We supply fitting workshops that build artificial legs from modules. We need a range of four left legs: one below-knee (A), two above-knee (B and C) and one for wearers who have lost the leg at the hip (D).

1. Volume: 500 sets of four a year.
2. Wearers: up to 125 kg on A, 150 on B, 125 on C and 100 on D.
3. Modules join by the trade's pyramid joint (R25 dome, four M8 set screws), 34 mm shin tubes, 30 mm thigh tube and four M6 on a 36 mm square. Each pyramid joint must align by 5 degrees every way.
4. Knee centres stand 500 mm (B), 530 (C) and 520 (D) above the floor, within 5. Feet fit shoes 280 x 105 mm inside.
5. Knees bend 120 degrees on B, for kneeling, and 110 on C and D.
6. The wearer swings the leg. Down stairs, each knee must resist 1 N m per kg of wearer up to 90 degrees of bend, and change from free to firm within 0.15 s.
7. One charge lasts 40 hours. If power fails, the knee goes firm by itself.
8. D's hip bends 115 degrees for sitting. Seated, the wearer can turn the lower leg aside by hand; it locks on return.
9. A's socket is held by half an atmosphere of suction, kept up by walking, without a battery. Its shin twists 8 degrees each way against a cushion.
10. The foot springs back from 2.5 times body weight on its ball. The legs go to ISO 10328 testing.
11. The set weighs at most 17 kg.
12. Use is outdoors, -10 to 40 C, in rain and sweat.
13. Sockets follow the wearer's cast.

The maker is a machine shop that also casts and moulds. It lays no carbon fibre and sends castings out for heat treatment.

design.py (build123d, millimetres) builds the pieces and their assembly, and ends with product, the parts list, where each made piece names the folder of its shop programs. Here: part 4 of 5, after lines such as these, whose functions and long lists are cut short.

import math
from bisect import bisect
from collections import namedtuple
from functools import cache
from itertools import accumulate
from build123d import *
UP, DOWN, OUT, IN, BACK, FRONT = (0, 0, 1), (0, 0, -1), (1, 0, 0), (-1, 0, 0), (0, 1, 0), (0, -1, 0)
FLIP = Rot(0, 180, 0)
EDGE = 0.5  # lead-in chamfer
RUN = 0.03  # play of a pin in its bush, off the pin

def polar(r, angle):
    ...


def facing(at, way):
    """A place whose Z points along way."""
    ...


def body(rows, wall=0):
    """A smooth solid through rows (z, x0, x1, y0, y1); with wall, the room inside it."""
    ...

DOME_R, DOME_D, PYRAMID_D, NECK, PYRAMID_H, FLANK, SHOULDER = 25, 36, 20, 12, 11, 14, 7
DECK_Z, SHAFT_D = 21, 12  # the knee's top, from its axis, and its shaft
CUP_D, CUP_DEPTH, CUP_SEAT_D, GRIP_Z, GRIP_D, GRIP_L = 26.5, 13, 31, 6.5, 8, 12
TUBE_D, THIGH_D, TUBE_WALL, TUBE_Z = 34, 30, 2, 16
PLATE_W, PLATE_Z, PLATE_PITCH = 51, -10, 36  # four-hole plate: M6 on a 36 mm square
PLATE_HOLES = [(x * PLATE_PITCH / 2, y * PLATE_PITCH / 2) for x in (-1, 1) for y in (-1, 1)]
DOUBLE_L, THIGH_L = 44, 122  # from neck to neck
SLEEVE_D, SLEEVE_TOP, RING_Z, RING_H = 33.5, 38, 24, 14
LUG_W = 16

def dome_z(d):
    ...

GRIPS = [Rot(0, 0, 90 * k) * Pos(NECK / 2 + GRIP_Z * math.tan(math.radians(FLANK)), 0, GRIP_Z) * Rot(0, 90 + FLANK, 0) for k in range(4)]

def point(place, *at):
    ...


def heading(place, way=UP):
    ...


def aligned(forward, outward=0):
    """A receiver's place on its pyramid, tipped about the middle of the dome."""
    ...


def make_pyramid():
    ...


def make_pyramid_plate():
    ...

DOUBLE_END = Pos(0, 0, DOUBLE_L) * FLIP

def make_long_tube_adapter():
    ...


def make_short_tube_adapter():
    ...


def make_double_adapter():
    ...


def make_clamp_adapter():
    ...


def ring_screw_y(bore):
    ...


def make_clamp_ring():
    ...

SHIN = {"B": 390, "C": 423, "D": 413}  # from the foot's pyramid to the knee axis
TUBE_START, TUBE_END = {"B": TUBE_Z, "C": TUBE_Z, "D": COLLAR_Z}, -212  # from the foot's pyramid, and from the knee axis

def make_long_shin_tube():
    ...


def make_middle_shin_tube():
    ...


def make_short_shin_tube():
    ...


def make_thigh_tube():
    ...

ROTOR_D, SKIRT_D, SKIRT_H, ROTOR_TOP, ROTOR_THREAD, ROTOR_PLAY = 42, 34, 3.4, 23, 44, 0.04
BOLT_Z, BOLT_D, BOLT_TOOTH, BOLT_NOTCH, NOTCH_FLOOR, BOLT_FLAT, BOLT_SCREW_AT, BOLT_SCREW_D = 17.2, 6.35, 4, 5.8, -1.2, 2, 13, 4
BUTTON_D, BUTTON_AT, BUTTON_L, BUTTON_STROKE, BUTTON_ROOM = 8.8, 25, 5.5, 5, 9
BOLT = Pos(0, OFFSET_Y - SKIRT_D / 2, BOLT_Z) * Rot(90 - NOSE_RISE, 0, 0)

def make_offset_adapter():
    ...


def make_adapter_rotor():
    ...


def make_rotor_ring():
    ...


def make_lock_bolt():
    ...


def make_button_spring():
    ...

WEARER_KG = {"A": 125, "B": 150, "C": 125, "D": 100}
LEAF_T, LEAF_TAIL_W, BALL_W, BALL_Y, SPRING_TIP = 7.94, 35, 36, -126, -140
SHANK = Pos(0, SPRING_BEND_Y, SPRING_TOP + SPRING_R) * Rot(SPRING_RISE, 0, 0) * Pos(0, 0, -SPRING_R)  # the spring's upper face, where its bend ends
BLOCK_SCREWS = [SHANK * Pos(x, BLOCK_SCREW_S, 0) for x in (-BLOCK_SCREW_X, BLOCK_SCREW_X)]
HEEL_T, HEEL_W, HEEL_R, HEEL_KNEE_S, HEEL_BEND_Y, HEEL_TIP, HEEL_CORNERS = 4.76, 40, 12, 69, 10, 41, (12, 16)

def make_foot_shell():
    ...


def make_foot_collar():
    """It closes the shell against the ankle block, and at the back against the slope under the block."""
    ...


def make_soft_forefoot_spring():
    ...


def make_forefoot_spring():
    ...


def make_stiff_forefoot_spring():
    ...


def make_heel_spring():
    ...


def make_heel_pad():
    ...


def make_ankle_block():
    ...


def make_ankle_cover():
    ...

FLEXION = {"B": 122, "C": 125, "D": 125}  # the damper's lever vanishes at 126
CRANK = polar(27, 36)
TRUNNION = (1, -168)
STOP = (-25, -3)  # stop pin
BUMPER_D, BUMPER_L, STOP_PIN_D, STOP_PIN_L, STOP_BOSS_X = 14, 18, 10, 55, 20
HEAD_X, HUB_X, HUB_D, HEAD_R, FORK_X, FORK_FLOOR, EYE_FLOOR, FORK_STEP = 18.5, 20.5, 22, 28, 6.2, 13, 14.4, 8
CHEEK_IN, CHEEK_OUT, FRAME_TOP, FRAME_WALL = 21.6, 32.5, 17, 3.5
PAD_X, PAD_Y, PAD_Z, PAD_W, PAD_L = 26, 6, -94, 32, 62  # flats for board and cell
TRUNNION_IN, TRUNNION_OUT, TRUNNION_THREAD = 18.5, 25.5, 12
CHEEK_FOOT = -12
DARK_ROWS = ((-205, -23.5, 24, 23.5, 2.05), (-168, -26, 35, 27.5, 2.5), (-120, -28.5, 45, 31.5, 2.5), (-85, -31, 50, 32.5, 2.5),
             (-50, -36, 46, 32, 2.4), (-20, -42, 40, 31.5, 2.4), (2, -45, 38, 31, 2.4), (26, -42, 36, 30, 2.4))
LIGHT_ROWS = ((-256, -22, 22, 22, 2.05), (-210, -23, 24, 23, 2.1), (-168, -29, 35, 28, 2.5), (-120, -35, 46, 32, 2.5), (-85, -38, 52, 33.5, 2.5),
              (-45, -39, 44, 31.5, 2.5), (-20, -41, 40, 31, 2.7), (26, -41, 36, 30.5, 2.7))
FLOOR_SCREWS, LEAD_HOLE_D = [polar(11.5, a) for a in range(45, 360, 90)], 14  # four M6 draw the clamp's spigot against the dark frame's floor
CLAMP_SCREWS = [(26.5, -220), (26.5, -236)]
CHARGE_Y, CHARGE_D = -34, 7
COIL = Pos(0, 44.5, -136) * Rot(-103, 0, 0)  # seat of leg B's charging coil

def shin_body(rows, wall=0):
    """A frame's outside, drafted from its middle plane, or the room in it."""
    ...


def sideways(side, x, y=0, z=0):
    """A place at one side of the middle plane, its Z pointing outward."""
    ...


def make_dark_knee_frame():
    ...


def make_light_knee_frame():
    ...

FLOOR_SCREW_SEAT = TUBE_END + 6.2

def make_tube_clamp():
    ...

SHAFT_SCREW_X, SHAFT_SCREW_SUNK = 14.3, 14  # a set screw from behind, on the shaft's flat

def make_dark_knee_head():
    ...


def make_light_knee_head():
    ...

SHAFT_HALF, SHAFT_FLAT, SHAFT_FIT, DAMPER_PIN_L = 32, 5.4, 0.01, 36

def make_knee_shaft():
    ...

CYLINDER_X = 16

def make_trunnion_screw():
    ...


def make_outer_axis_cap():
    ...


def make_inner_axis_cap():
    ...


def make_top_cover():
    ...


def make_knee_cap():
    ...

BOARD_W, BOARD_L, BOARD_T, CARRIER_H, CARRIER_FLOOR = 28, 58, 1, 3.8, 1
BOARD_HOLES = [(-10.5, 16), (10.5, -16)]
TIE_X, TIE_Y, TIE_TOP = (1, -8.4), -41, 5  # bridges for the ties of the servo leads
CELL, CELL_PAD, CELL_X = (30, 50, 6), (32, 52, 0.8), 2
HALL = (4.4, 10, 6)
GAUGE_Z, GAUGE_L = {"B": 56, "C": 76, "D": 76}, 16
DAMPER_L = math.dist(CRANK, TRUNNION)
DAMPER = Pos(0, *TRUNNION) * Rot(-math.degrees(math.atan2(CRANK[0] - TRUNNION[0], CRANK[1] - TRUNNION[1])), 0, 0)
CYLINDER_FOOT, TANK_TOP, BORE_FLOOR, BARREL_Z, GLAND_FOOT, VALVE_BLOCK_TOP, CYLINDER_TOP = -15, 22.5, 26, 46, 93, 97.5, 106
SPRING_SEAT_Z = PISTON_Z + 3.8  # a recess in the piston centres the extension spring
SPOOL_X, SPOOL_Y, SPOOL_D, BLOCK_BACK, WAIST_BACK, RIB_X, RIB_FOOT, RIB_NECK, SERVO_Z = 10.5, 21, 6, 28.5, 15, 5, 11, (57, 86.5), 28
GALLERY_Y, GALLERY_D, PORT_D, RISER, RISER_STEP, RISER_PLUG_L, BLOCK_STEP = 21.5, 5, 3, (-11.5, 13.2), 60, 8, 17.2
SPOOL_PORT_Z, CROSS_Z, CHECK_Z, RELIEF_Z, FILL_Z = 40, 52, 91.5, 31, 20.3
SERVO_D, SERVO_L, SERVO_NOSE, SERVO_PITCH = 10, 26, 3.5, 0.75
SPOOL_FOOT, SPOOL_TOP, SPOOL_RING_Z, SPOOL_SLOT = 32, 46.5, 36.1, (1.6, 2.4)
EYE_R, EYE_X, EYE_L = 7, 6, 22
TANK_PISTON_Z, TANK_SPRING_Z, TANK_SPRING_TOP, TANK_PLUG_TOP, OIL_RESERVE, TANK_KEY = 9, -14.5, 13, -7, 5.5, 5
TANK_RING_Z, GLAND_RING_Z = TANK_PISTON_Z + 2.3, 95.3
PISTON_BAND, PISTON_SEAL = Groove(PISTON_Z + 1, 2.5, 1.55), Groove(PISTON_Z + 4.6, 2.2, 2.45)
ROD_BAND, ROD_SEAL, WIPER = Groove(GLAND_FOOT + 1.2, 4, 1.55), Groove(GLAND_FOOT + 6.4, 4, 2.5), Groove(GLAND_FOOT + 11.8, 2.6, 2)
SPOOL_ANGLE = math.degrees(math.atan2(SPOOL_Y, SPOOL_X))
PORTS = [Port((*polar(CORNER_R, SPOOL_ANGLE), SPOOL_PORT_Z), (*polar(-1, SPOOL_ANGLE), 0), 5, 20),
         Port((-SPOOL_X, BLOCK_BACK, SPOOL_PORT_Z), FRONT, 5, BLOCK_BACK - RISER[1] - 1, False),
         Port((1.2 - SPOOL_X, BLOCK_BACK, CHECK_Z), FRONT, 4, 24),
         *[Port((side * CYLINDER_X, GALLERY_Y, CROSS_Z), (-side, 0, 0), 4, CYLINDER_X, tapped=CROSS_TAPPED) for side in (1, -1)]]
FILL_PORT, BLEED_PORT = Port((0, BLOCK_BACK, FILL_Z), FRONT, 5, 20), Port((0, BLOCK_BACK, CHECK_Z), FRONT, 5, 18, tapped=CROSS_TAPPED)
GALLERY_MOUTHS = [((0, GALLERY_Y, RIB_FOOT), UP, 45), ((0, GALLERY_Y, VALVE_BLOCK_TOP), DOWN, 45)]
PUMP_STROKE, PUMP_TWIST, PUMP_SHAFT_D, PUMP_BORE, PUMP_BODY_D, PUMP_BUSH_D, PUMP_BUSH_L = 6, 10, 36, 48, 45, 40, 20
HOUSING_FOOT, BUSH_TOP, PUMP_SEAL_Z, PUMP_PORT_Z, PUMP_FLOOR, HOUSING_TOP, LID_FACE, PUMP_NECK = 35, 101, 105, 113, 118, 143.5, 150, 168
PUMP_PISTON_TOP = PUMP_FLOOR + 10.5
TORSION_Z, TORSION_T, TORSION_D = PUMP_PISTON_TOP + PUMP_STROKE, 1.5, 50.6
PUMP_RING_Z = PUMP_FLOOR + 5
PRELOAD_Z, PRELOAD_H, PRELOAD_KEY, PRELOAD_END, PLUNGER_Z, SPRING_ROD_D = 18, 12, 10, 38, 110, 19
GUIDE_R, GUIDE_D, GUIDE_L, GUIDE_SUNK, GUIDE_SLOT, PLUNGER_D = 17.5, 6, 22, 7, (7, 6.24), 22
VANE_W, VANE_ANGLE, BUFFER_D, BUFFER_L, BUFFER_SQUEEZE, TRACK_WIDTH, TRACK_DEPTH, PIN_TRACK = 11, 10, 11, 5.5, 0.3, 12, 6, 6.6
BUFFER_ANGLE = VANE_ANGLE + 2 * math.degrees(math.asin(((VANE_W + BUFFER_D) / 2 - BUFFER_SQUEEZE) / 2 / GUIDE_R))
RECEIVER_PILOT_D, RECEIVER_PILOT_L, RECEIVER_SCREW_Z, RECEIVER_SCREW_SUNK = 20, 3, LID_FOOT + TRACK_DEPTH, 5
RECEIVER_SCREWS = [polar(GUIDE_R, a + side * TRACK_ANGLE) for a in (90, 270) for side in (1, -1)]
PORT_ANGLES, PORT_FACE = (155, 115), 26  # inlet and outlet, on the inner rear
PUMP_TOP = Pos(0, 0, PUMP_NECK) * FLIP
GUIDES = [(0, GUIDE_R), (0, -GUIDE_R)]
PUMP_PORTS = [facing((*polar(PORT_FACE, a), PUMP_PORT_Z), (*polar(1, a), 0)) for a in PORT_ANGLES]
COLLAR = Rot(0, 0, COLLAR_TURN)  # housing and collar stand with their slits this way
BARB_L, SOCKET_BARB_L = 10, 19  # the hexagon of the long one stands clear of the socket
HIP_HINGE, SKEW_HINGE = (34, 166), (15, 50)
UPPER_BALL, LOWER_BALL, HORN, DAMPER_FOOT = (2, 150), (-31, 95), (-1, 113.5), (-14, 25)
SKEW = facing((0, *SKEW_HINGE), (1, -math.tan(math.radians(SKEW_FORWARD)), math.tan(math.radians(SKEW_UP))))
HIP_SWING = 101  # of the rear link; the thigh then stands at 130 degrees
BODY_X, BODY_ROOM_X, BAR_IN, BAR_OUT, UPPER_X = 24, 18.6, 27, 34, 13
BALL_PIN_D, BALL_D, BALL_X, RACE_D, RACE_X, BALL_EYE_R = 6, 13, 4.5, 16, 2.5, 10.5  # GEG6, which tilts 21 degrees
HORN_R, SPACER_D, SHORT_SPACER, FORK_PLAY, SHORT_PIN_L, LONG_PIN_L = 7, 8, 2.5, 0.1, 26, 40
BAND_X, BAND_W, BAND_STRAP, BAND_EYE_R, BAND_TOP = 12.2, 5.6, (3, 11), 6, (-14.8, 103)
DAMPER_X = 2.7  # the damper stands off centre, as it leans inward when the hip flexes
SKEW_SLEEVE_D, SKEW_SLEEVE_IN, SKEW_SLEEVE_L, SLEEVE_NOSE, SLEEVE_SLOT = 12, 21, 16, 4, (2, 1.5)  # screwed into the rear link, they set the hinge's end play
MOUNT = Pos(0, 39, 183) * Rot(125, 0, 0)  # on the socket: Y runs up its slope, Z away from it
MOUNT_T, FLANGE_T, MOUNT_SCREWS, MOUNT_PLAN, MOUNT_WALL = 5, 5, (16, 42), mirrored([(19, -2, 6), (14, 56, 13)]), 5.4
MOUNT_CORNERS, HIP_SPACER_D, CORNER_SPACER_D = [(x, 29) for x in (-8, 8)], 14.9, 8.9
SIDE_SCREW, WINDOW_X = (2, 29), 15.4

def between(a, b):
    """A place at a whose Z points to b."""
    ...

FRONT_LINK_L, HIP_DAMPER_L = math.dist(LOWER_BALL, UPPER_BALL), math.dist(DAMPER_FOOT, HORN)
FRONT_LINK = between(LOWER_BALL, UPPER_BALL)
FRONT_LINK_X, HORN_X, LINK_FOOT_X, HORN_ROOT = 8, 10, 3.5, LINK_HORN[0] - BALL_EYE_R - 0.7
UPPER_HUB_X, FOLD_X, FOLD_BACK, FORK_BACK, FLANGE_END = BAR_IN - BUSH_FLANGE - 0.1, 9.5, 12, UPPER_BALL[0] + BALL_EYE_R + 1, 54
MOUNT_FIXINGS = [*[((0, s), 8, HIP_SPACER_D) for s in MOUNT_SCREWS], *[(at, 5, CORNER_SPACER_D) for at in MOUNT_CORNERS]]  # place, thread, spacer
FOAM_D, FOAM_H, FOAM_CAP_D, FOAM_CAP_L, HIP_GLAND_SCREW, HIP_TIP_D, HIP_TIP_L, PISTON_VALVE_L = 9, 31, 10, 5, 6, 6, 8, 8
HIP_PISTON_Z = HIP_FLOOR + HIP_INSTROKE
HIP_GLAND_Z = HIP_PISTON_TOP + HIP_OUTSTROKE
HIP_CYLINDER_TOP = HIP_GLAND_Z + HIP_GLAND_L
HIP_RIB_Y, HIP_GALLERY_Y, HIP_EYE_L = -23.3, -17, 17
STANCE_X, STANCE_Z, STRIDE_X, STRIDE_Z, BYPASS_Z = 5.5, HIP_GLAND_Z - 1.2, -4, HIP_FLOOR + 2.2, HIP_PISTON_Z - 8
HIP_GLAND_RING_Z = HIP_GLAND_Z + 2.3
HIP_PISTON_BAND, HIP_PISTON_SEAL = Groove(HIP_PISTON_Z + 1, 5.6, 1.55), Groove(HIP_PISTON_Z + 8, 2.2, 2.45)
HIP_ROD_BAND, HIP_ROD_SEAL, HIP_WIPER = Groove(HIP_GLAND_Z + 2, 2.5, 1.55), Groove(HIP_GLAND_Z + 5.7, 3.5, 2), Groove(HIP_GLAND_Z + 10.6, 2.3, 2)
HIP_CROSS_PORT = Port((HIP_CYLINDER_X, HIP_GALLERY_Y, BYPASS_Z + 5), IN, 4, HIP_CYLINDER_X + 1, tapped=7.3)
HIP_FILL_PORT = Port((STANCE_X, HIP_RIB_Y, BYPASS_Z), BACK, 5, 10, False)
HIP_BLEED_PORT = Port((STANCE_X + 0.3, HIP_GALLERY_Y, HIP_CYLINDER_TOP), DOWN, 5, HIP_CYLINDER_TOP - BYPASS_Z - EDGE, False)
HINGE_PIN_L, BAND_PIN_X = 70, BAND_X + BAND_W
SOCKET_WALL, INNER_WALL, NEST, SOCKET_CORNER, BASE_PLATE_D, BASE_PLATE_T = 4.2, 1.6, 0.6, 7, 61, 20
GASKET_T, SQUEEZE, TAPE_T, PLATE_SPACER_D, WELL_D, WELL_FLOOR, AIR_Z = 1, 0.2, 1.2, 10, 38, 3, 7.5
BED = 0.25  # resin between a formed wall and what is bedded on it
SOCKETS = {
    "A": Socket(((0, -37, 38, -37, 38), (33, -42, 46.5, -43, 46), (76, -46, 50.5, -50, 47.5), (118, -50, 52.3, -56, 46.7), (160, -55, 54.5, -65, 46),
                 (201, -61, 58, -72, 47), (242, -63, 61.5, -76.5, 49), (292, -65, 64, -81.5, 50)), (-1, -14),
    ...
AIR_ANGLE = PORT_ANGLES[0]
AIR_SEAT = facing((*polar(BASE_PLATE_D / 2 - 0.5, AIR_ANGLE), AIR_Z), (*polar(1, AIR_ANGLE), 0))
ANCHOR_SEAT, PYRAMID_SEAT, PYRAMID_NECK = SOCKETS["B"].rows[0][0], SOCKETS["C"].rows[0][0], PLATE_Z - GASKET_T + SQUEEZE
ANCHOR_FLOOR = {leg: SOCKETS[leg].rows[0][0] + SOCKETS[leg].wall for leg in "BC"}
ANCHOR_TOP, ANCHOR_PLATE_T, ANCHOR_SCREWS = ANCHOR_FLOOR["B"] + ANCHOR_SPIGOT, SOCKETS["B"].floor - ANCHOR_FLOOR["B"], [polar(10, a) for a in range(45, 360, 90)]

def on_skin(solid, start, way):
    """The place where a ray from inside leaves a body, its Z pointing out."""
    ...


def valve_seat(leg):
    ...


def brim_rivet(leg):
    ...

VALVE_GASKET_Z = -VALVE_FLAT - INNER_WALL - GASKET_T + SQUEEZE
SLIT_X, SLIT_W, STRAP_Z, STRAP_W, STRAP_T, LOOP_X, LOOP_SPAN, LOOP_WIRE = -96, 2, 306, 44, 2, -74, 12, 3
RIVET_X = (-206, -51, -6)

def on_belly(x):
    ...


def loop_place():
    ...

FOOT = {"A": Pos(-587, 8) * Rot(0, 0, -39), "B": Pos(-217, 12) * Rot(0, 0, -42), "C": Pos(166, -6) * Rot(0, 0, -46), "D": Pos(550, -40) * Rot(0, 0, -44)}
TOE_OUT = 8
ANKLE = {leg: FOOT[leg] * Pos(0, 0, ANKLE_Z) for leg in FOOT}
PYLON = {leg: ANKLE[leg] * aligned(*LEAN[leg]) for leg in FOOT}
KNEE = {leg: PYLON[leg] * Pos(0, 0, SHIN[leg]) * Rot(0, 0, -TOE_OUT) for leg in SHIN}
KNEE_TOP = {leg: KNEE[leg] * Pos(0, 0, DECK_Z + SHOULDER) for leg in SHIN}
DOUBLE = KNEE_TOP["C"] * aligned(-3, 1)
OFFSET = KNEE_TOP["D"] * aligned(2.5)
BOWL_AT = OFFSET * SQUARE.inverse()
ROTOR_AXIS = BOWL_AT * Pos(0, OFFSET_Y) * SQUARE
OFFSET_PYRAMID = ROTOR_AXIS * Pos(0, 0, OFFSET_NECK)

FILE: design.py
THIGH = OFFSET_PYRAMID * aligned(2.5, -1)
THIGH_TOP = THIGH * Pos(0, 0, THIGH_L) * Rot(0, 0, TOE_OUT) * FLIP
HIP = THIGH_TOP * aligned(-2.5, -1).inverse() * FLIP
SOCKET = {"A": PYLON["A"] * Pos(0, 0, PUMP_NECK - PYRAMID_NECK), "B": KNEE_TOP["B"], "C": DOUBLE * Pos(0, 0, DOUBLE_L - PYRAMID_NECK)}
PAD = {side: Plane(origin=(side * PAD_X, PAD_Y, PAD_Z), x_dir=(0, -side, 0), z_dir=(-side, 0, 0)).location for side in (1, -1)}
BOARD = PAD[1] * Pos(0, 0, CARRIER_H)
HALL_SEAT = Pos(CHEEK_IN + 0.2 + HALL[0] / 2, -2, CHEEK_FOOT) * FLIP
WEARER, LEAVES = "sockets", {100: "Soft forefoot spring", 125: "Forefoot spring", 150: "Stiff forefoot spring"}
STAIRS, RELIEF_BAR = 1, 200  # N m at the knee for each kg of the wearer, going down; setting of the relief valves
PORT_PLUGS = {4: "Sealing plug", 5: "Large sealing plug"}

places, forefeet, bodies, joins, joints, loops, stops, springs, drives, harnesses = {}, {}, {WEARER: []}, [], [], [], [], [], [], []


class Bench:
    """A sub-assembly: the steps in which its copies are put."""

    def __init__(self, name):
        self.name, self.steps = name, []

    def put(self, piece, body, place, way=UP, travel=30, **joined):
        """Adds a copy, which comes from way (in its own coordinates); press="Frame-1" joins it."""
        self.steps.append({"put": [], "from": heading(place, way), "travel": travel} if self.steps else {"put": []})
        return self.also(piece, body, place, **joined)

    def also(self, piece, body, place, **joined):
        """Adds a copy in the same step as the last."""
        places.setdefault(piece, []).append(place)
        copy = f"{piece}-{len(places[piece])}"
        bodies.setdefault(body, []).append(copy)
        joins.extend([copy, other, how] for how, other in joined.items())
        self.steps[-1]["put"].append(copy)
        return copy

    def take(self, other, place, way=UP, travel=30):
        step = {"put": ["@" + other.name], "from": heading(place, way), "travel": travel}
        self.steps += [{"group": other.name, "steps": other.steps}, step]

    def by_way_of(self, place, *moves):
        """The last step takes several moves, counted from its place outward."""
        self.steps[-1] = {"put": self.steps[-1]["put"], "path": [heading(place, move) for move in moves]}

    def grip(self, body, receiver, pyramid):
        """Four set screws, each driven in until its tip meets the pyramid."""
        for grip in GRIPS:
            screw = receiver * grip
            along = Vector(heading(screw))
            face = max((pyramid * g for g in GRIPS), key=lambda f: along.dot(Vector(heading(f))))
            normal = Vector(heading(face))
            back = ((face.position - screw.position).dot(normal) + (GRIP_D / 2 - 0.6) * along.cross(normal).length) / along.dot(normal)
            self.put("Alignment screw", body, screw * Pos(0, 0, back + GRIP_L), travel=12)


def joint(name, kind, on, moves, place, axis=UP, **more):
    joints.append({"name": name, "type": kind, "on": on, "moves": moves, "at": point(place, 0, 0, 0), "axis": heading(place, axis), **more})
    return name


def on_port(port):
    return facing(port.at, port.along) * FLIP


def fill(bench, ml, barrel, bleed):
    """The oil goes into the finished damper, and the bleed screw is shut last. The oil is not drawn"""
    bench.put("Bleed screw", barrel, bleed, travel=8)
    bench.steps[-1]["note"] = f"evacuate here, fill with {ml} ml of damper oil ISO VG 10 at the fill valve, shut this screw, and pump in the reserve"


def build_foot(leg, body):
    bench, at = Bench(f"foot {leg}"), FOOT[leg]
    block = bench.put("Ankle block", body, at)
    collar = bench.put("Foot collar", body, at, DOWN, glue=block)
    forefeet[leg] = bench.put(LEAVES[WEARER_KG[leg]], body, at, heading(SHANK, DOWN))
    heel = bench.put("Heel spring", body, at, heading(SHANK, DOWN))
    for screw in BLOCK_SCREWS:
        bench.put("Spring screw", body, at * screw * Pos(0, 0, -LEAF_T - HEEL_T) * FLIP, glue=block)
    bench.put("Heel pad", body, at, DOWN, glue=heel)
    bench.put("Foot shell", body, at, glue=collar)
    bench.by_way_of(at, (0, -8, -45), (0, -130, -60))  # its heel is stretched over the heel spring with a shoehorn
    if leg == "C":
        bench.put("Ankle cover", body, at, glue=block)
    return bench


def build_damper(leg):
    bench, at = Bench(f"damper {leg}"), KNEE[leg] * DAMPER
    barrel, ram = f"cylinder {leg}", f"rod {leg}"
    cylinder = bench.put("Damper cylinder", barrel, at)
    for port in PORTS:
        bench.put(PORT_PLUGS[port.thread], barrel, at * on_port(port), travel=5, glue=cylinder)
    bench.put("Riser plug", barrel, at * Pos(*RISER, CYLINDER_TOP - RISER_PLUG_L), travel=10, press=cylinder)  # flush, under the gland's flange
    for (mouth, along, _), piece in zip(GALLERY_MOUTHS, ("Gallery plug", "Oil check valve")):
        bench.put(piece, barrel, at * facing(mouth, along) * FLIP * Rot(0, 0, 90), travel=22, glue=cylinder)
    bench.put("Relief valve", barrel, at * Pos(0, BLOCK_BACK, RELIEF_Z) * Rot(-90, 0, 90), glue=cylinder)
    bench.put("Foot valve", barrel, at * Pos(0, 0, BORE_FLOOR), travel=90, glue=cylinder)
    bench.put("Fill valve", barrel, at * on_port(FILL_PORT), travel=8, glue=cylinder)
    joint(f"trunnion {leg}", "hinge", f"shin {leg}", barrel, at, OUT)
    joint(f"stroke {leg}", "slide", barrel, ram, at * Pos(0, 0, GLAND_FOOT))
    for side, name, turn in ((1, f"flexion valve {leg}", SPOOL_ANGLE), (-1, f"extension valve {leg}", 90)):
        bench.put("Flanged bush", barrel, at * sideways(side, CYLINDER_X), press=cylinder)
        valve, seat = Bench(name), at * Pos(side * SPOOL_X, SPOOL_Y) * Rot(0, 0, turn)
        valve.put("Valve spool", name, seat)
        valve.put("Spool seal", name, seat * Pos(0, 0, SPOOL_RING_Z), DOWN, 8)
        bench.take(valve, at, DOWN, 70)
        servo = [bench.put("Servo case", barrel, seat * Pos(0, 0, SERVO_Z), DOWN, 55, glue=cylinder), bench.also("Servo output", name, seat * Pos(0, 0, SERVO_Z))]
        joint(name, "hinge", barrel, name, seat * Pos(0, 0, SPOOL_PORT_Z), range=[0, 90])
        drives.append({"joint": name, "by": servo, "rated": 0.03, "peak": 0.08, "speed": 800, "brake": False})
    piston, rod, gland, eye = (Bench(f"{name} {leg}") for name in ("reservoir piston", "piston rod", "gland", "rod eye"))
    tank = f"reservoir {leg}"
    floating = piston.put("Reservoir piston", tank, at)
    piston.put("Reservoir seal", tank, at * Pos(0, 0, TANK_RING_Z), travel=10)
    bench.take(piston, at, DOWN, 45)
    coil = bench.put("Reservoir spring", barrel, at * Pos(0, 0, TANK_SPRING_Z), DOWN, 35)
    springs.append({"copy": coil, "from": [barrel, point(at, 0, 0, TANK_SPRING_Z)], "to": [tank, point(at, 0, 0, TANK_SPRING_TOP)]})
    ends = {TANK_PLUG_TOP - TANK_PISTON_Z: bench.put("Reservoir plug", barrel, at, DOWN, glue=cylinder), OIL_RESERVE: cylinder}
    joint(tank, "slide", barrel, tank, at * Pos(0, 0, TANK_RING_Z), range=list(ends), holds_by="load")  # the oil moves it: 11 for the rod, and 0.08 a kelvin
    stops.extend({"joint": tank, "at": end, "between": [floating, copy]} for end, copy in ends.items())
    coil = bench.put("Extension spring", barrel, at * Pos(0, 0, BORE_FLOOR), travel=90)
    springs.append({"copy": coil, "from": [barrel, point(at, 0, 0, BORE_FLOOR)], "to": [ram, point(at, 0, 0, SPRING_SEAT_Z)]})
    shaft = rod.put("Piston rod", ram, at)
    rod.put("Piston seal", ram, at * Pos(0, 0, PISTON_SEAL.z), DOWN, 8)
    rod.put("Piston band", ram, at * Pos(0, 0, PISTON_BAND.z), DOWN, 8)
    gland.put("Gland", barrel, at, glue=cylinder)
    gland.put("Gland seal", barrel, at * Pos(0, 0, GLAND_RING_Z), DOWN, 8)
    for piece, seat in (("Rod band", ROD_BAND), ("Rod seal", ROD_SEAL), ("Wiper", WIPER)):
        gland.put(piece, barrel, at * Pos(0, 0, seat.z), DOWN if seat == ROD_BAND else UP, 10)
    rod.take(gland, at, travel=80)
    head = eye.put("Rod eye", ram, at * Pos(0, 0, DAMPER_L), glue=shaft)
    eye.put("Eye bush", ram, at * sideways(1, -EYE_X, 0, DAMPER_L), press=head)
    rod.take(eye, at)
    bench.take(rod, at)
    fill(bench, 30, barrel, at * on_port(BLEED_PORT))
    return bench

def build_knee(leg, thigh):
    bench, at, shin, dark = Bench(f"knee {leg}"), KNEE[leg], f"shin {leg}", leg != "B"
    frame = bench.put("Dark knee frame" if dark else "Light knee frame", shin, at)
    clamp = bench.put("Tube clamp", shin, at, DOWN) if dark else frame
    for x, y in FLOOR_SCREWS if dark else ():
        bench.put("Floor screw", shin, at * Pos(x, y, FLOOR_SCREW_SEAT) * FLIP, travel=65, glue=frame)
    for side in (1, -1):
        bench.put("Needle bearing cup", shin, at * sideways(side, CHEEK_IN + 0.4), press=frame)
        bench.also("Needle bearing needles", thigh, at * sideways(side, CHEEK_IN + 0.4))
    unit = Bench(f"board {leg}")
    carrier = unit.put("Board carrier", shin, at * PAD[1], glue=frame)  # on adhesive tape that peels for service
    for x, y in BOARD_HOLES:
        unit.put("Board insert", shin, at * BOARD * Pos(x, y), press=carrier)  # melted in
    board = unit.put("Knee board", shin, at * BOARD)
    for x, y in BOARD_HOLES:
        unit.put("Board screw", shin, at * BOARD * Pos(x, y, BOARD_T))
    unit.put("Board cover", shin, at * BOARD, glue=board)  # on a bead of silicone, which also seals the plugs in
    bench.take(unit, at)
    bench.by_way_of(at, (-15, 0, 0), (0, 0, 140))
    pack = Bench(f"cell {leg}")
    pad, on_pad = pack.put("Cell pad", shin, at * PAD[-1] * Pos(CELL_X, 0), glue=frame), at * PAD[-1] * Pos(CELL_X, 0, CELL_PAD[2])
    pack.put("Cell", shin, on_pad, glue=pad)
    pack.put("Cell cover", shin, on_pad, glue=pad)
    bench.take(pack, at)
    bench.by_way_of(at, (15, 0, 0), (0, 0, 140))
    bench.put("Hall sensor", shin, at * HALL_SEAT, glue=frame)
    bench.by_way_of(at, (-15, 0, 0), (0, 0, 50))
    bumper = bench.put("Bumper", shin, at * sideways(1, -BUMPER_L / 2, *STOP), IN)
    rings = [bench.put("Stop ring", shin, at * sideways(side, BUMPER_L / 2 + EDGE, *STOP), (-side, 0, 0)) for side in (1, -1)]
    pin = bench.put("Stop pin", shin, at * sideways(1, -STOP_PIN_L / 2, *STOP), travel=70, press=frame)
    joins.extend([sleeve, pin, "press"] for sleeve in (bumper, *rings))
    pylon = Bench(f"pylon {leg}")
    pipe = pylon.put({"B": "Short", "C": "Long", "D": "Middle"}[leg] + " shin tube", shin, PYLON[leg] * Pos(0, 0, TUBE_START[leg]), clamp=clamp)
    pylon.put("Gauge insert", shin, PYLON[leg] * Pos(0, 0, GAUGE_Z[leg]), DOWN, 85, glue=pipe)
    pylon.put("Short tube adapter" if leg == "D" else "Long tube adapter", shin, PYLON[leg], DOWN, 55, glue=pipe)
    bench.take(pylon, at, DOWN, 55)
    for y, z in CLAMP_SCREWS:
        bench.put("Pinch screw", shin, at * sideways(1, LUG_W / 2, y, z))
    damper = build_damper(leg)
    head = damper.put("Dark knee head" if dark else "Light knee head", thigh, at, FRONT, 40)
    damper.put("Damper pin", thigh, at * sideways(1, 0.5 - HEAD_X, *CRANK), travel=40, press=head)
    damper.put("Ring magnet", thigh, at * sideways(1, HEAD_X), glue=head)
    damper.put("Pyramid", thigh, KNEE_TOP[leg], travel=40, press=head)
    for side in (1, -1):
        damper.put("Thrust washer", thigh, at * sideways(side, HUB_X + RUN), travel=10)
    bench.take(damper, at * DAMPER, travel=210)
    for side in (1, -1):
        bench.put("Trunnion screw", shin, at * sideways(side, TRUNNION_OUT, *TRUNNION), glue=frame)
    bench.put("Knee shaft", thigh, at * sideways(1, 0) * Rot(0, 0, -90), travel=70)
    bench.put("Shaft screw", thigh, at * Pos(SHAFT_SCREW_X, SHAFT_FLAT + 5) * Rot(-90, 0, 0), glue=head)
    if dark:
        bench.put("Outer axis cap", shin, at, OUT, glue=frame)  # caps and cover lie on adhesive tape that peels for service
        bench.put("Inner axis cap", shin, at, IN, glue=frame)
        cover = bench.put("Top cover", shin, at, glue=frame)
        bench.put("Charging socket", shin, at * Pos(0, CHARGE_Y, DECK_Z), glue=cover)
    else:
        bench.put("Grommet", shin, at * COIL * FLIP, DOWN, 8, press=frame)
        bench.put("Charging coil", shin, at * COIL, glue=frame)
        bench.put("Knee cap", shin, at, travel=90, snap=frame)
    name = f"knee {leg}"
    joint(name, "hinge", thigh, shin, at, OUT, range=[0, FLEXION[leg]], holds_by="load")  # the wearer swings it, and the damper brakes it
    joints.insert(-5, joints.pop())
    loops.append({"between": [f"rod {leg}", thigh], "at": point(at, 0, *CRANK), "axis": heading(at, OUT)})
    stops.extend({"joint": name, "at": end, "between": [head, bumper]} for end in (0, FLEXION[leg]))
    bench.take(build_foot(leg, shin), PYLON[leg], DOWN)
    bench.grip(shin, PYLON[leg], ANKLE[leg])
    return bench


def plug_socket(bench, leg):
    """The dust plug goes in once the front alignment screw over it is tight."""
    bench.put("Socket plug", f"shin {leg}", KNEE[leg] * Pos(0, CHARGE_Y, DECK_Z + 0.8), press=f"Charging socket-{len(places['Charging socket'])}")
    bench.by_way_of(KNEE[leg], (0, 0, 4), (0, -30, 0))


def build_socket(leg, frame_piece, inner_piece, bedding):
    bench, at = Bench(f"socket {leg}"), SOCKET[leg]
    frame = bench.put(frame_piece, WEARER, at)
    if leg in ANCHOR_FLOOR:
        anchor = bench.put("Socket anchor", WEARER, at, DOWN) if leg == "B" else bench.put("Pyramid anchor", WEARER, at * Pos(0, 0, PYRAMID_NECK) * FLIP)
        plate = bench.put("Anchor plate", WEARER, at * Pos(0, 0, ANCHOR_FLOOR[leg]), travel=400)
        for x, y in ANCHOR_SCREWS:
            bench.put("Plate screw", WEARER, at * Pos(x, y, SOCKETS[leg].floor), glue=anchor)
    else:
        plate = bench.put("Socket base plate", WEARER, at * Pos(0, 0, SOCKET_WALL), travel=330, glue=frame)
        under = at * Pos(0, 0, -GASKET_T)
        bench.put("Socket gasket", WEARER, under, DOWN)
        for x, y in PLATE_HOLES:  # the screws bear on metal, so that the wall's creep doesn't slacken them
            bench.put("Plate spacer", WEARER, under * Pos(x, y, SQUEEZE), DOWN)
        bench.put("Pyramid plate", WEARER, under * Pos(0, 0, PLATE_Z + SQUEEZE) * FLIP)
        for x, y in PLATE_HOLES:
            bench.put("Plate screw", WEARER, under * Pos(x, y, PLATE_Z + SQUEEZE - dome_z(DOME_D)) * FLIP, glue=plate)
    if leg == "A":
        bench.put("Socket barb", WEARER, at * Pos(0, 0, SOCKET_WALL) * AIR_SEAT, glue=plate)
    resin = bench.put(bedding, WEARER, at, glue=frame)
    bench.steps[-1] = {"put": [resin], "in_place": "poured"}
    joins.append([plate, resin, "glue"])
    tape = bench.put("Foam tape", WEARER, at * Pos(0, 0, SOCKETS[leg].floor), travel=370, glue=plate)
    bench.put(inner_piece, WEARER, at, SOCKETS[leg].lean, 380, **({} if SOCKETS[leg].valve else {"glue": tape}))
    if SOCKETS[leg].valve:
        port, seat = at * valve_seat(leg), Bench(f"valve seat {leg}")
        seat.put("Valve seat", WEARER, port)
        seat.put("Valve gasket", WEARER, port * Pos(0, 0, VALVE_GASKET_Z - SQUEEZE / 2))
        bench.take(seat, port, DOWN, 20)
        bench.put("Valve ring", WEARER, port)
        bench.put("Flat socket valve" if leg == "B" else "Socket valve", WEARER, port)
        bench.put("Long brim rivet" if leg == "B" else "Brim rivet", WEARER, at * brim_rivet(leg) * Pos(0, 0, BED))
    return bench


def build_leg_a():
    bench, at, twister, lower = Bench("leg A"), PYLON["A"], "torsion ring", "shin A"
    housing = bench.put("Pump housing", WEARER, at * COLLAR)
    bench.put("Shaft seal", WEARER, at * Pos(0, 0, PUMP_SEAL_Z), travel=45)
    for z in (BUSH_TOP - PUMP_BUSH_L, HOUSING_FOOT + EDGE):
        bench.put("Pump bush", WEARER, at * Pos(0, 0, z), DOWN, 70, press=housing)
    for port, piece in zip(PUMP_PORTS, ("Inlet valve", "Outlet valve")):
        bench.put(piece, WEARER, at * port, glue=housing)
    collar = at * Pos(0, 0, HOUSING_FOOT) * COLLAR
    clamp = bench.put("Pump collar", WEARER, collar, DOWN, clamp=housing)
    bench.put("Pinch screw", WEARER, collar * sideways(1, LUG_W / 2, ring_screw_y(PUMP_BODY_D), RING_H / 2), glue=clamp)
    bench.steps[-1]["note"] = "with thread-locker; once the shaft is in, draw it up only until the shaft has no shake and still strokes freely"
    ram = Bench("pump shaft")
    shaft = ram.put("Pump shaft", lower, at)
    pins = [ram.put("Guide pin", lower, at * Pos(x, y, PUMP_PISTON_TOP - GUIDE_SUNK), press=shaft) for x, y in GUIDES]
    ram.put("Pump seal", lower, at * Pos(0, 0, PUMP_RING_Z), travel=10)
    ram.put("Preload screw", lower, at * Pos(0, 0, PRELOAD_Z), DOWN, 40)
    rod = ram.put("Spring rod", lower, at * Pos(0, 0, PRELOAD_Z + PRELOAD_H), travel=110)
    bench.take(ram, at, travel=150)
    bench.put("Travel marker", lower, at * Pos(0, 0, HOUSING_FOOT - PUMP_STROKE - 0.8), DOWN, 45, press=shaft)
    top = Bench("pump lid")
    lid = top.put("Pump lid", WEARER, at, glue=housing)
    receiver = top.put("Pump receiver", WEARER, at)
    for x, y in RECEIVER_SCREWS:
        top.put("Receiver screw", WEARER, at * Pos(x, y, RECEIVER_SCREW_Z + RECEIVER_SCREW_SUNK) * FLIP, travel=50, glue=receiver)
    for middle in (90, 270):
        for side in (1, -1):
            seat = at * Rot(0, 0, middle + side * BUFFER_ANGLE) * Pos(GUIDE_R, 0, RECEIVER_SCREW_Z - BUFFER_L)
            ends = [point(seat, 0, way * side * BUFFER_D / 2, BUFFER_L / 2) for way in (1, -1)]
            springs.append({"copy": top.put("Torsion buffer", WEARER, seat, DOWN, 40), "from": [WEARER, ends[0]], "to": [twister, ends[1]]})
    ring = top.put("Torsion ring", twister, at, DOWN, 40)
    bench.take(top, at, travel=40)  # the shaft turns with the lid as that is screwed in
    bench.take(build_foot("A", lower), at, DOWN)
    bench.grip(lower, at, ANKLE["A"])
    bench.take(build_socket("A", "Shin socket", "Shin socket lining", "Shin bedding"), at)
    bench.grip(WEARER, at * PUMP_TOP, at * PUMP_TOP)
    joint("pump twist", "hinge", WEARER, twister, at * Pos(0, 0, TORSION_Z + TORSION_T / 2), range=[-PUMP_TWIST, PUMP_TWIST])
    stops.extend({"joint": "pump twist", "at": end, "between": [pins[0], lid]} for end in (-PUMP_TWIST, PUMP_TWIST))
    joint("pump", "slide", twister, lower, at * Pos(0, 0, TORSION_Z), range=[0, PUMP_STROKE])
    stops.extend([{"joint": "pump", "at": 0, "between": [shaft, housing]}, {"joint": "pump", "at": PUMP_STROKE, "between": [shaft, ring]}])
    springs.append({"copy": rod, "from": [lower, point(at, 0, 0, PRELOAD_Z + PRELOAD_H)], "to": [WEARER, point(at, 0, 0, PLUNGER_Z)]})
    return bench


def build_leg_b():
    bench = build_knee("B", WEARER)
    bench.take(build_socket("B", "Long socket frame", "Long inner socket", "Anchor bedding"), SOCKET["B"])
    bench.grip(WEARER, SOCKET["B"], KNEE_TOP["B"])
    return bench


def build_leg_c():
    bench = build_knee("C", WEARER)
    bench.put("Double adapter", WEARER, DOUBLE)
    bench.grip(WEARER, DOUBLE, KNEE_TOP["C"])
    plug_socket(bench, "C")
    bench.take(build_socket("C", "Short socket frame", "Short inner socket", "Thigh bedding"), DOUBLE)
    bench.grip(WEARER, DOUBLE * DOUBLE_END, DOUBLE * DOUBLE_END)
    return bench


def build_hip():
    bench, thigh, rear, front, barrel, ram = Bench("hip"), "thigh D", "rear link", "front link", "hip cylinder", "hip rod"
    strut, link_at = HIP * Pos(DAMPER_X, 0) * between(DAMPER_FOOT, HORN), HIP * FRONT_LINK

    def ball(where, at, eye, eye_body, pin_body, x=0):
        where.put("Ball race", eye_body, HIP * sideways(1, x, *at), press=eye)
        where.also("Ball", pin_body, HIP * sideways(1, x, *at))

    damper, rod, gland, eye, link, upper = map(Bench, ("hip damper", "hip rod", "hip gland", "hip rod eye", "front link", "upper link"))
    cylinder = damper.put("Hip cylinder", barrel, strut)
    ball(damper, DAMPER_FOOT, cylinder, barrel, thigh, DAMPER_X)
    damper.put("Sealing plug", barrel, strut * on_port(HIP_CROSS_PORT), travel=5, glue=cylinder)
    damper.put("Fill valve", barrel, strut * on_port(HIP_FILL_PORT), travel=8, glue=cylinder)
    for piece, x, z in (("Needle valve", STANCE_X, STANCE_Z), ("Stride valve", STRIDE_X, STRIDE_Z)):
        damper.put(piece, barrel, strut * Pos(x, HIP_RIB_Y, z) * Rot(90, 0, 90), glue=cylinder)
    chamber = strut * Pos(STRIDE_X, HIP_GALLERY_Y, HIP_CYLINDER_TOP - FOAM_CAP_L)
    damper.put("Foam accumulator", barrel, chamber * Pos(0, 0, -FOAM_H), travel=40)
    damper.put("Accumulator plug", barrel, chamber * Pos(0, 0, FOAM_CAP_L), travel=8, glue=cylinder)
    piston = rod.put("Hip rod", ram, strut)
    rod.put("Piston relief valve", ram, strut * Pos(0, 0, HIP_PISTON_Z), DOWN, 10, glue=piston)
    rod.put("Hip piston seal", ram, strut * Pos(0, 0, HIP_PISTON_SEAL.z), travel=6)
    rod.put("Hip piston band", ram, strut * Pos(0, 0, HIP_PISTON_BAND.z), DOWN, 8)
    gland.put("Hip gland", barrel, strut, glue=cylinder)
    gland.put("Hip gland seal", barrel, strut * Pos(0, 0, HIP_GLAND_RING_Z), DOWN, 6)
    for piece, seat in (("Hip rod band", HIP_ROD_BAND), ("Hip rod seal", HIP_ROD_SEAL), ("Hip wiper", HIP_WIPER)):
        gland.put(piece, barrel, strut * Pos(0, 0, seat.z), DOWN if seat == HIP_ROD_BAND else UP, 10)
    rod.take(gland, strut, travel=40)
    ball(eye, HORN, eye.put("Hip rod eye", ram, strut * Pos(0, 0, HIP_DAMPER_L), glue=piston), ram, front, DAMPER_X)
    rod.take(eye, strut)
    damper.take(rod, strut, travel=40)
    fill(damper, 6, barrel, strut * on_port(HIP_BLEED_PORT))
    bar = link.put("Hip front link", front, link_at)
    ball(link, LOWER_BALL, bar, front, thigh)
    ball(link, UPPER_BALL, bar, front, WEARER)
    top = upper.put("Hip upper link", WEARER, HIP)
    for side in (1, -1):
        upper.put("Flanged bush", WEARER, HIP * sideways(side, UPPER_HUB_X, *HIP_HINGE), press=top)
        link.put("Spring spacer", front, HIP * sideways(side, LINK_FOOT_X, *BAND_TOP))

    lower = bench.put("Hip body", thigh, HIP)
    bench.take(damper, HIP, FRONT, 60)
    for side in (1, -1):
        bench.put("Side screw", thigh, HIP * sideways(side, BODY_ROOM_X + 5, *SIDE_SCREW), travel=8, glue=lower)
    for side in (1, -1):
        x = side * (BAND_X + BAND_W / 2)
        springs.append({"copy": bench.put("Hip spring", thigh, HIP * Pos(x, 0), travel=100), "from": [thigh, point(HIP, x, *DAMPER_FOOT)], "to": [front, point(HIP, x, *BAND_TOP)]})
    bench.put("Long hip pin", thigh, HIP * sideways(1, -LONG_PIN_L / 2, *DAMPER_FOOT), travel=50, press=lower)
    bench.take(link, HIP, (0, -1, 1))
    for side in (1, -1):
        bench.put("Short hip spacer", thigh, HIP * sideways(side, BALL_X, *LOWER_BALL), FRONT)
    bench.put("Short hip pin", thigh, HIP * sideways(1, -SHORT_PIN_L / 2, *LOWER_BALL), travel=45, press=lower)
    for pin, head, clip, at in (("Horn pin", FRONT_LINK_X, HORN_X, HORN), ("Spring anchor pin", BAND_PIN_X, BAND_PIN_X, BAND_TOP)):
        bench.put(pin, front, HIP * sideways(-1, head, *at), travel=50)
        bench.put("Horn clip", front, HIP * sideways(1, clip, *at), IN, 12)
    fork = bench.put("Hip rear link", rear, HIP, (0, 1, 0.6), 60)
    bench.put("Hip hinge pin", thigh, HIP * SKEW * Pos(0, 0, -HINGE_PIN_L / 2), travel=75, press=lower)
    for turn in (Location(), FLIP):
        bench.put("Hinge sleeve", rear, HIP * SKEW * turn * Pos(0, 0, SKEW_SLEEVE_IN), glue=fork)
    bench.take(upper, HIP, travel=50)
    bench.put("Short hip pin", WEARER, HIP * sideways(1, -SHORT_PIN_L / 2, *UPPER_BALL), travel=55, press=top)
    bench.put("Hip hinge pin", rear, HIP * sideways(1, -HINGE_PIN_L / 2, *HIP_HINGE), travel=75, press=fork)
    bench.put("Hip cover", thigh, HIP, FRONT, press=lower)  # pulled off to set the needles
    joint("hip", "hinge", WEARER, rear, HIP * Pos(0, *HIP_HINGE), IN, range=[0, HIP_SWING], holds_by="load")  # the wearer swings it, and stands against its stop
    joint("hip skew", "hinge", rear, thigh, HIP * SKEW, DOWN)
    joint("hip ball", "ball", WEARER, front, link_at * Pos(0, 0, FRONT_LINK_L), OUT)
    joint("hip damper ball", "ball", thigh, barrel, strut, OUT)
    joint("hip stroke", "slide", barrel, ram, strut * Pos(0, 0, HIP_GLAND_Z))
    loops.extend({"between": pair, "type": "ball", "at": point(HIP, 0, *at), "axis": heading(HIP, OUT)} for pair, at in (([front, thigh], LOWER_BALL), ([ram, front], HORN)))
    stops.extend({"joint": "hip", "at": end, "between": [fork, top]} for end in (0, HIP_SWING))
    return bench


def build_rotation_adapter(upper, lower):
    bench, at = Bench("rotation adapter"), BOWL_AT * BOLT
    housing = bench.put("Offset adapter", lower, BOWL_AT)
    coil = bench.put("Button spring", lower, at * Pos(0, 0, BUTTON_AT - BUTTON_ROOM))
    bolt = bench.put("Lock bolt", "button", at, travel=40)
    screw = bench.put("Bolt screw", lower, at * Pos(0, BOLT_FLAT + 5.1, BOLT_SCREW_AT) * Rot(-90, 0, 0), glue=housing)
    rotor = bench.put("Adapter rotor", upper, ROTOR_AXIS)
    bench.put("Rotor ring", lower, ROTOR_AXIS, glue=housing)  # screwed down until the rotor has no play
    joint("rotation", "hinge", upper, lower, ROTOR_AXIS * Pos(0, 0, ROTOR_TOP + 2), after={"button": BUTTON_STROKE}, holds_by=[bolt, rotor])
    joint("button", "slide", lower, "button", at * Pos(0, 0, BOLT_SCREW_AT), DOWN, range=[0, BUTTON_STROKE])
    stops.extend({"joint": "button", "at": end, "between": [bolt, screw]} for end in (0, BUTTON_STROKE))
    springs.append({"copy": coil, "from": [lower, point(at, 0, 0, BUTTON_AT - BUTTON_ROOM)], "to": ["button", point(at, 0, 0, BUTTON_AT)]})
    return bench


def build_leg_d():
    thigh, hip, pelvis, stack = "thigh D", build_hip(), Bench("leg D"), Bench("thigh tube")
    basket = pelvis.put("Pelvic socket", WEARER, HIP)
    seat = pelvis.put("Hip nut plate", WEARER, HIP)
    pelvis.by_way_of(HIP, (0, 30, 21), (-45, 20, 60), (0, 0, 180))
    belt = Bench("closure")
    loop = belt.put("Strap loop", WEARER, HIP * loop_place())
    for piece in ("Strap", "Chafe"):
        copy = belt.put(piece, WEARER, HIP, tie=loop)  # the chafe is sewn round the loop, the strap closes on itself by hook and loop
        belt.steps[-1] = {"put": [copy], "in_place": "threaded"}
    pelvis.take(belt, HIP, FRONT, 100)
    for x, under in zip(RIVET_X, (STRAP_T, STRAP_T, 0)):
        pelvis.put("Strap rivet" if under else "Small rivet", WEARER, HIP * on_belly(x) * Pos(0, 0, under))
    for at, _, spacer in MOUNT_FIXINGS:
        pelvis.put("Hip spacer" if spacer == HIP_SPACER_D else "Corner spacer", WEARER, HIP * MOUNT * Pos(*at, -MOUNT_WALL))
    pelvis.put("Hip mounting plate", WEARER, HIP * MOUNT)
    for at in MOUNT_CORNERS:
        pelvis.put("Corner screw", WEARER, HIP * MOUNT * Pos(*at, MOUNT_T), glue=seat)
    pelvis.take(hip, HIP * MOUNT)
    for s in MOUNT_SCREWS:
        pelvis.put("Hip screw", WEARER, HIP * MOUNT * Pos(0, s, MOUNT_T + FLANGE_T), travel=40, glue=seat)
    foam = pelvis.put("Seat bedding", WEARER, HIP, glue=basket)
    pelvis.steps[-1] = {"put": [foam], "in_place": "poured"}
    joins.append([seat, foam, "glue"])
    pipe = stack.put("Thigh tube", thigh, THIGH * Pos(0, 0, TUBE_Z))
    for end in (THIGH, THIGH_TOP * Rot(0, 0, -90)):
        ring = stack.put("Clamp ring", thigh, end * Pos(0, 0, RING_Z), DOWN)
        joins.append([ring, stack.put("Clamp adapter", thigh, end, DOWN, clamp=pipe), "clamp"])
        stack.put("Pinch screw", thigh, end * sideways(1, LUG_W / 2, ring_screw_y(SLEEVE_D), RING_Z + RING_H / 2))
    pelvis.take(stack, THIGH, DOWN)
    pelvis.grip(thigh, THIGH_TOP, HIP * FLIP)
    adapter, knee = build_rotation_adapter(thigh, "knee top D"), build_knee("D", "knee top D")
    knee.take(adapter, OFFSET)
    knee.grip("knee top D", OFFSET, KNEE_TOP["D"])
    knee.by_way_of(OFFSET * GRIPS[-1], (0, 0, 17), (0, 50, 0))
    plug_socket(knee, "D")
    pelvis.take(knee, THIGH, DOWN)
    pelvis.grip(thigh, THIGH, OFFSET_PYRAMID)
    return pelvis


# ---------------------------------------------------------------- wiring of a knee
# VIN   5 V, 0.26 A     charging socket or coil, by J6 to the charger U3; the processor stops it by Q2 if the cell is hot or cold
# VBAT  3.7 V, 0.6 A    protected cell with thermistor, by J4 and the diode D1 to VSYS
# VSYS  3.4 V, 0.6 A    valve drivers U2, U8 and regulator U4; the supercapacitor C16 backs it by D2 with 0.4 J or more, and a valve's stroke takes 0.11
# +3V0  3 V, 13 mA      U4 to processor, inertial unit, radio and sensors
# Flexion and extension servo: the bridges U2 and U8, 0.27 A rated and 0.7 A starting, with their angle sensors on J2 and J3
# Strain gauges: J1 to the amplifier U5.  Knee angle: Hall sensor on J5.  There is no stop button.
# If the cell is low, trips or comes unplugged, the processor sets the flexion valve to stance resistance and beeps; it also beeps when a servo's lead opens.
# Sockets of the board: reference, place across it, top or bottom edge, nets
PLUGS = {"gauge": ("J1", 9.4, -1, ("+3V0", "BRIDGE_P", "BRIDGE_N", "GND")),
         "flexion servo": ("J2", TIE_X[0], -1, ("A1", "A2", "+3V0", "ANGLE_A", "GND")),
         "extension servo": ("J3", TIE_X[1], -1, ("B1", "B2", None, "+3V0", "ANGLE_B", "GND")),
         "cell": ("J4", 8, 1, ("VBAT", "NTC", "GND")),
         "knee angle": ("J5", -8, 1, ("+3V0", "SIN", "COS", "GND")),
         "charger": ("J6", 0, 1, ("VIN", "GND"))}
COLOURS, SIGNAL_COLOURS = {"+3V0": "orange", "GND": "black", "VBAT": "red", "VIN": "red"}, ("white", "blue", "yellow", "green", "violet")
AMPS = {"VBAT": 0.6, "VIN": 0.3, **dict.fromkeys(("A1", "A2", "B1", "B2"), 0.3)}
# A lead runs from its unit by some points to its hold, and on to the board; tape is (angle, z) on the frame
# The servos' leads are long enough for the damper to lie outside the frame; their slack is drawn up at the rear opening and taped, and they are tied to the carrier
Lead = namedtuple("Lead", "length points tape last_length last_points")
LEADS = {"flexion servo": Lead(105, [(12, 24, -175), (17, 23, -173), (19, 23, -152), (20, 29, -120), (19.5, 33.5, -102)], (50, -89), 100, [(22.5, 25, -100), (22.5, 22.5, -122), (21.5, 16, -148), (20.5, 10, -154), (19.8, 5, -148)]),
         "extension servo": Lead(92, [(-12, 24, -175), (-17, 23, -173), (-19, 23, -152), (-20, 29, -125), (-20, 32, -110)], (131, -100), 175,
                                 [(-22, 25.5, -115), (-22, 20, -135), (-20, 17, -160), (-15, 19, -177), (0, 21, -182), (15, 19, -178), (19, 16.5, -164), (19, 6, -156), (19.7, 11, -149)]),
         "gauge": Lead(122, [(0, 0, -215), (0, -1, -196), (7, -9, -189), (15.5, -12, -178), (19, -11, -165)], (-22, -148), 26, [(19.7, -3.4, -132)]),
         "cell": Lead(55, [(-22, -5, -58), (-15, -22, -54)], (-90, -54), 55, [(15, -22, -54), (20, -8, -53), (19.7, -2, -58)]),
         "knee angle": Lead(23, [(24, -2, -25)], (2, -38), 34, [(24.5, 3, -50), (22, 8, -58), (19.7, 13, -62)]),
         "socket": Lead(35, [(0, -36, 2)], (-85, -20), 76, [(16, -20, -39), (19, 0, -47), (19.7, 6, -57)]),
         "coil": Lead(105, [(-4, 36, -134), (-15, 32, -134), (-21, 18, -135), (-21, -10, -132), (-12, -20, -122)], (-90, -120), 118, [(12, -20, -112), (18, -18, -64), (19, -6, -49), (19.7, 6, -56)])}

# The knee's half of the gauge plug hangs out below the clamp, and the tube's half reaches out of the tube: they are joined by hand before the tube goes in
PYLON_PLUG, PYLON_LEAD, TIE_LEAD = (0, 0, -272), {"B": 144, "C": 156, "D": 147}, 11
PYLON_SLACK = [(8, 0, -300), (10, 0, -268), (0, 10, -260), (-10, 0, -268), (-11, 0, -300), (-6, 0, -308)]


def lead_end(place, **more):
    return {"at": point(place, 0, 0, 0), "out": heading(place), "row": heading(place, BACK), **more}


def wires(nets):
    used = [(pin, net) for pin, net in enumerate(nets, 1) if net]
    size, amps = ("AWG28", {**AMPS, "GND": AMPS[nets[0]]}) if nets[0] in ("VBAT", "VIN") else ("AWG30" if "BRIDGE_P" in nets else "AWG32", AMPS)
    return [[net, f"unit.{n}", f"plug.{pin}", f"{size} PTFE {COLOURS.get(net) or SIGNAL_COLOURS[pin - 1]}", amps.get(net, 0.01)] for n, (pin, net) in enumerate(used, 1)]


def wire_knee(leg, k):
    """The board's lower plugs go in on the bench; board and damper are then lowered into the frame one behind the other."""
    at, dark = KNEE[leg], leg != "B"
    frame, room = f"Dark knee frame-{k - 1}" if dark else "Light knee frame-1", shin_body(DARK_ROWS if dark else LIGHT_ROWS, FRAME_WALL)
    units = {"flexion servo": (f"Servo case-{2 * k - 1}", DAMPER * Pos(SPOOL_X, SPOOL_Y, SERVO_Z - SERVO_L) * FLIP),
             "extension servo": (f"Servo case-{2 * k}", DAMPER * Pos(-SPOOL_X, SPOOL_Y, SERVO_Z - SERVO_L) * FLIP),
             "gauge": (None, Pos(PYLON_PLUG)),
             "cell": (f"Cell-{k}", Pos(CELL[2] / 2 + CELL_PAD[2] - PAD_X, 0, PAD_Z + CELL[1] / 2)),
             "knee angle": (f"Hall sensor-{k}", HALL_SEAT * Pos(0, 0, HALL[2])),
             "charger": (f"Charging socket-{k - 1}", Pos(0, CHARGE_Y, DECK_Z - 8) * FLIP) if dark else ("Charging coil-1", COIL * FLIP)}
    leads = {**LEADS, "charger": LEADS["socket" if dark else "coil"]}
    inline = {"by": "M5 4", "body": f"shin {leg}"}  # sealed to IP67
    for name, (unit, tail) in units.items():
        (ref, x, edge, nets), lead = PLUGS[name], leads[name]
        tape, tied = at * on_skin(room, (0, 3, lead.tape[1]), (*polar(1, lead.tape[0]), 0)), name.endswith("servo")
        holds = {"hold": {"by": "tape", "on": frame, "at": point(tape, 0, 0, -1.2), "along": heading(tape, OUT if tied or name == "cell" else BACK)}}
        if tied:
            holds["tie"] = {"tie": f"Board carrier-{k}", "at": point(at * PAD[1], x, TIE_Y, TIE_TOP + 1.1), "along": heading(at)}
            holds["hold"]["after"] = f"Knee shaft-{k}"
        harnesses.append({
            "name": f"{name.capitalize()} {leg}", "after": unit if edge > 0 else f"Board screw-{2 * k}",
            "ends": {"unit": lead_end(at * tail, on=unit, by="lead", pitch=0.9) if unit else lead_end(at * tail, mates=f"Tube lead {leg}.plug", **inline),
                     "plug": {"board": f"Knee board-{k}", "ref": ref}},
            "holds": holds, "wires": wires(nets),
            "runs": [["unit", lead.length, *(point(at, *p) for p in lead.points), "hold", lead.last_length, *(point(at, *p) for p in lead.last_points), *("tie", TIE_LEAD) * tied, "plug"]]})
    harnesses.append({
        "name": f"Tube lead {leg}", "after": f"Gauge insert-{k}",
        "ends": {"unit": lead_end(PYLON[leg] * Pos(0, 0, GAUGE_Z[leg] + GAUGE_L), on=f"Gauge insert-{k}", by="lead", pitch=0.9),
                 "plug": lead_end(at * Pos(PYLON_PLUG) * FLIP, mates=f"Gauge {leg}.unit", **inline)},
        "wires": wires(PLUGS["gauge"][3]), "runs": [{"via": ["unit", PYLON_LEAD[leg], *(point(at, *p) for p in PYLON_SLACK), "plug"], "cover": "twisted"}]})


def pipe_pump():
    at, barb = PYLON["A"], SOCKET["A"] * Pos(0, 0, SOCKET_WALL) * AIR_SEAT * Pos(0, 0, SOCKET_BARB_L)
    inlet, outlet = (at * port * Pos(0, 0, BARB_L) for port in PUMP_PORTS)
    hose = [{"kind": "grey PU hose 4x2.5", "d": 4, "from": "start", "to": "end"}]

    def fitting(copy, tail):
        return {"on": copy, "by": "fitting", "at": point(tail, 0, 0, 0), "out": heading(tail)}

    def spot(r, angle, z):
        return point(at, *polar(r, angle), z)

    harnesses.append({"name": "Vacuum line", "ends": {"start": fitting("Socket barb-1", barb), "end": fitting("Inlet valve-1", inlet)}, "cables": hose,
                      "runs": [["start", 105, spot(68, AIR_ANGLE, 165), spot(64, AIR_ANGLE, 132), "end"]]})
    mouth, before = spot(40, 65, 26), spot(37, 69, 28)
    harnesses.append({"name": "Exhaust line", "cables": hose,
                      "ends": {"start": fitting("Outlet valve-1", outlet), "end": {"by": "open", "at": mouth, "out": tuple((Vector(before) - Vector(mouth)).normalized())}},
                      "holds": {"tape": {"by": "tape", "on": "Pump collar-1", "at": spot(PUMP_BODY_D / 2 + 5.4, 100, HOUSING_FOOT + RING_H / 2), "along": heading(at, (0.55, 0.1, -0.83))}},
                      "runs": [["start", 108, spot(54, PORT_ANGLES[1], 98), "tape", 30, "end"]]})


def wire_legs():
    pipe_pump()
    for k, leg in enumerate(SHIN, 1):
        wire_knee(leg, k)


def copies(name, piece):
    return [place * piece for place in places[name]]


if __name__ == "__main__":
    shop = Bench("range")
    for build in (build_leg_a, build_leg_b, build_leg_c, build_leg_d):
        shop.take(build(), Location(), FRONT, 400)
    wire_legs()

    assembly = Compound(children=[
        *copies("Foot shell", make_foot_shell()),  # Foot shell
        *copies("Foot collar", make_foot_collar()),  # Foot collar
        *copies("Forefoot spring", make_forefoot_spring()),  # Forefoot spring
        *copies("Soft forefoot spring", make_soft_forefoot_spring()),  # Soft forefoot spring
        *copies("Stiff forefoot spring", make_stiff_forefoot_spring()),  # Stiff forefoot spring
        *copies("Heel spring", make_heel_spring()),  # Heel spring
        *copies("Heel pad", make_heel_pad()),  # Heel pad
        *copies("Ankle block", make_ankle_block()),  # Ankle block
        *copies("Ankle cover", make_ankle_cover()),  # Ankle cover
        *copies("Pyramid", make_pyramid()),  # Pyramid
        *copies("Pyramid plate", make_pyramid_plate()),  # Pyramid plate
        *copies("Long tube adapter", make_long_tube_adapter()),  # Long tube adapter
        *copies("Short tube adapter", make_short_tube_adapter()),  # Short tube adapter
        *copies("Double adapter", make_double_adapter()),  # Double adapter
        *copies("Clamp adapter", make_clamp_adapter()),  # Clamp adapter
        *copies("Clamp ring", make_clamp_ring()),  # Clamp ring
        *copies("Offset adapter", make_offset_adapter()),  # Offset adapter
        *copies("Adapter rotor", make_adapter_rotor()),  # Adapter rotor
        *copies("Rotor ring", make_rotor_ring()),  # Rotor ring
        *copies("Lock bolt", make_lock_bolt()),  # Lock bolt
        *copies("Button spring", make_button_spring()),  # Button spring
        *copies("Long shin tube", make_long_shin_tube()),  # Long shin tube
        *copies("Middle shin tube", make_middle_shin_tube()),  # Middle shin tube
        *copies("Short shin tube", make_short_shin_tube()),  # Short shin tube
        *copies("Thigh tube", make_thigh_tube()),  # Thigh tube
        *copies("Dark knee frame", make_dark_knee_frame()),  # Dark knee frame
        *copies("Light knee frame", make_light_knee_frame()),  # Light knee frame
        *copies("Tube clamp", make_tube_clamp()),  # Tube clamp
        *copies("Dark knee head", make_dark_knee_head()),  # Dark knee head
        *copies("Light knee head", make_light_knee_head()),  # Light knee head
        *copies("Knee shaft", make_knee_shaft()),  # Knee shaft
        *copies("Trunnion screw", make_trunnion_screw()),  # Trunnion screw
        *copies("Outer axis cap", make_outer_axis_cap()),  # Outer axis cap
        *copies("Inner axis cap", make_inner_axis_cap()),  # Inner axis cap
        *copies("Top cover", make_top_cover()),  # Top cover
        *copies("Knee cap", make_knee_cap()),  # Knee cap
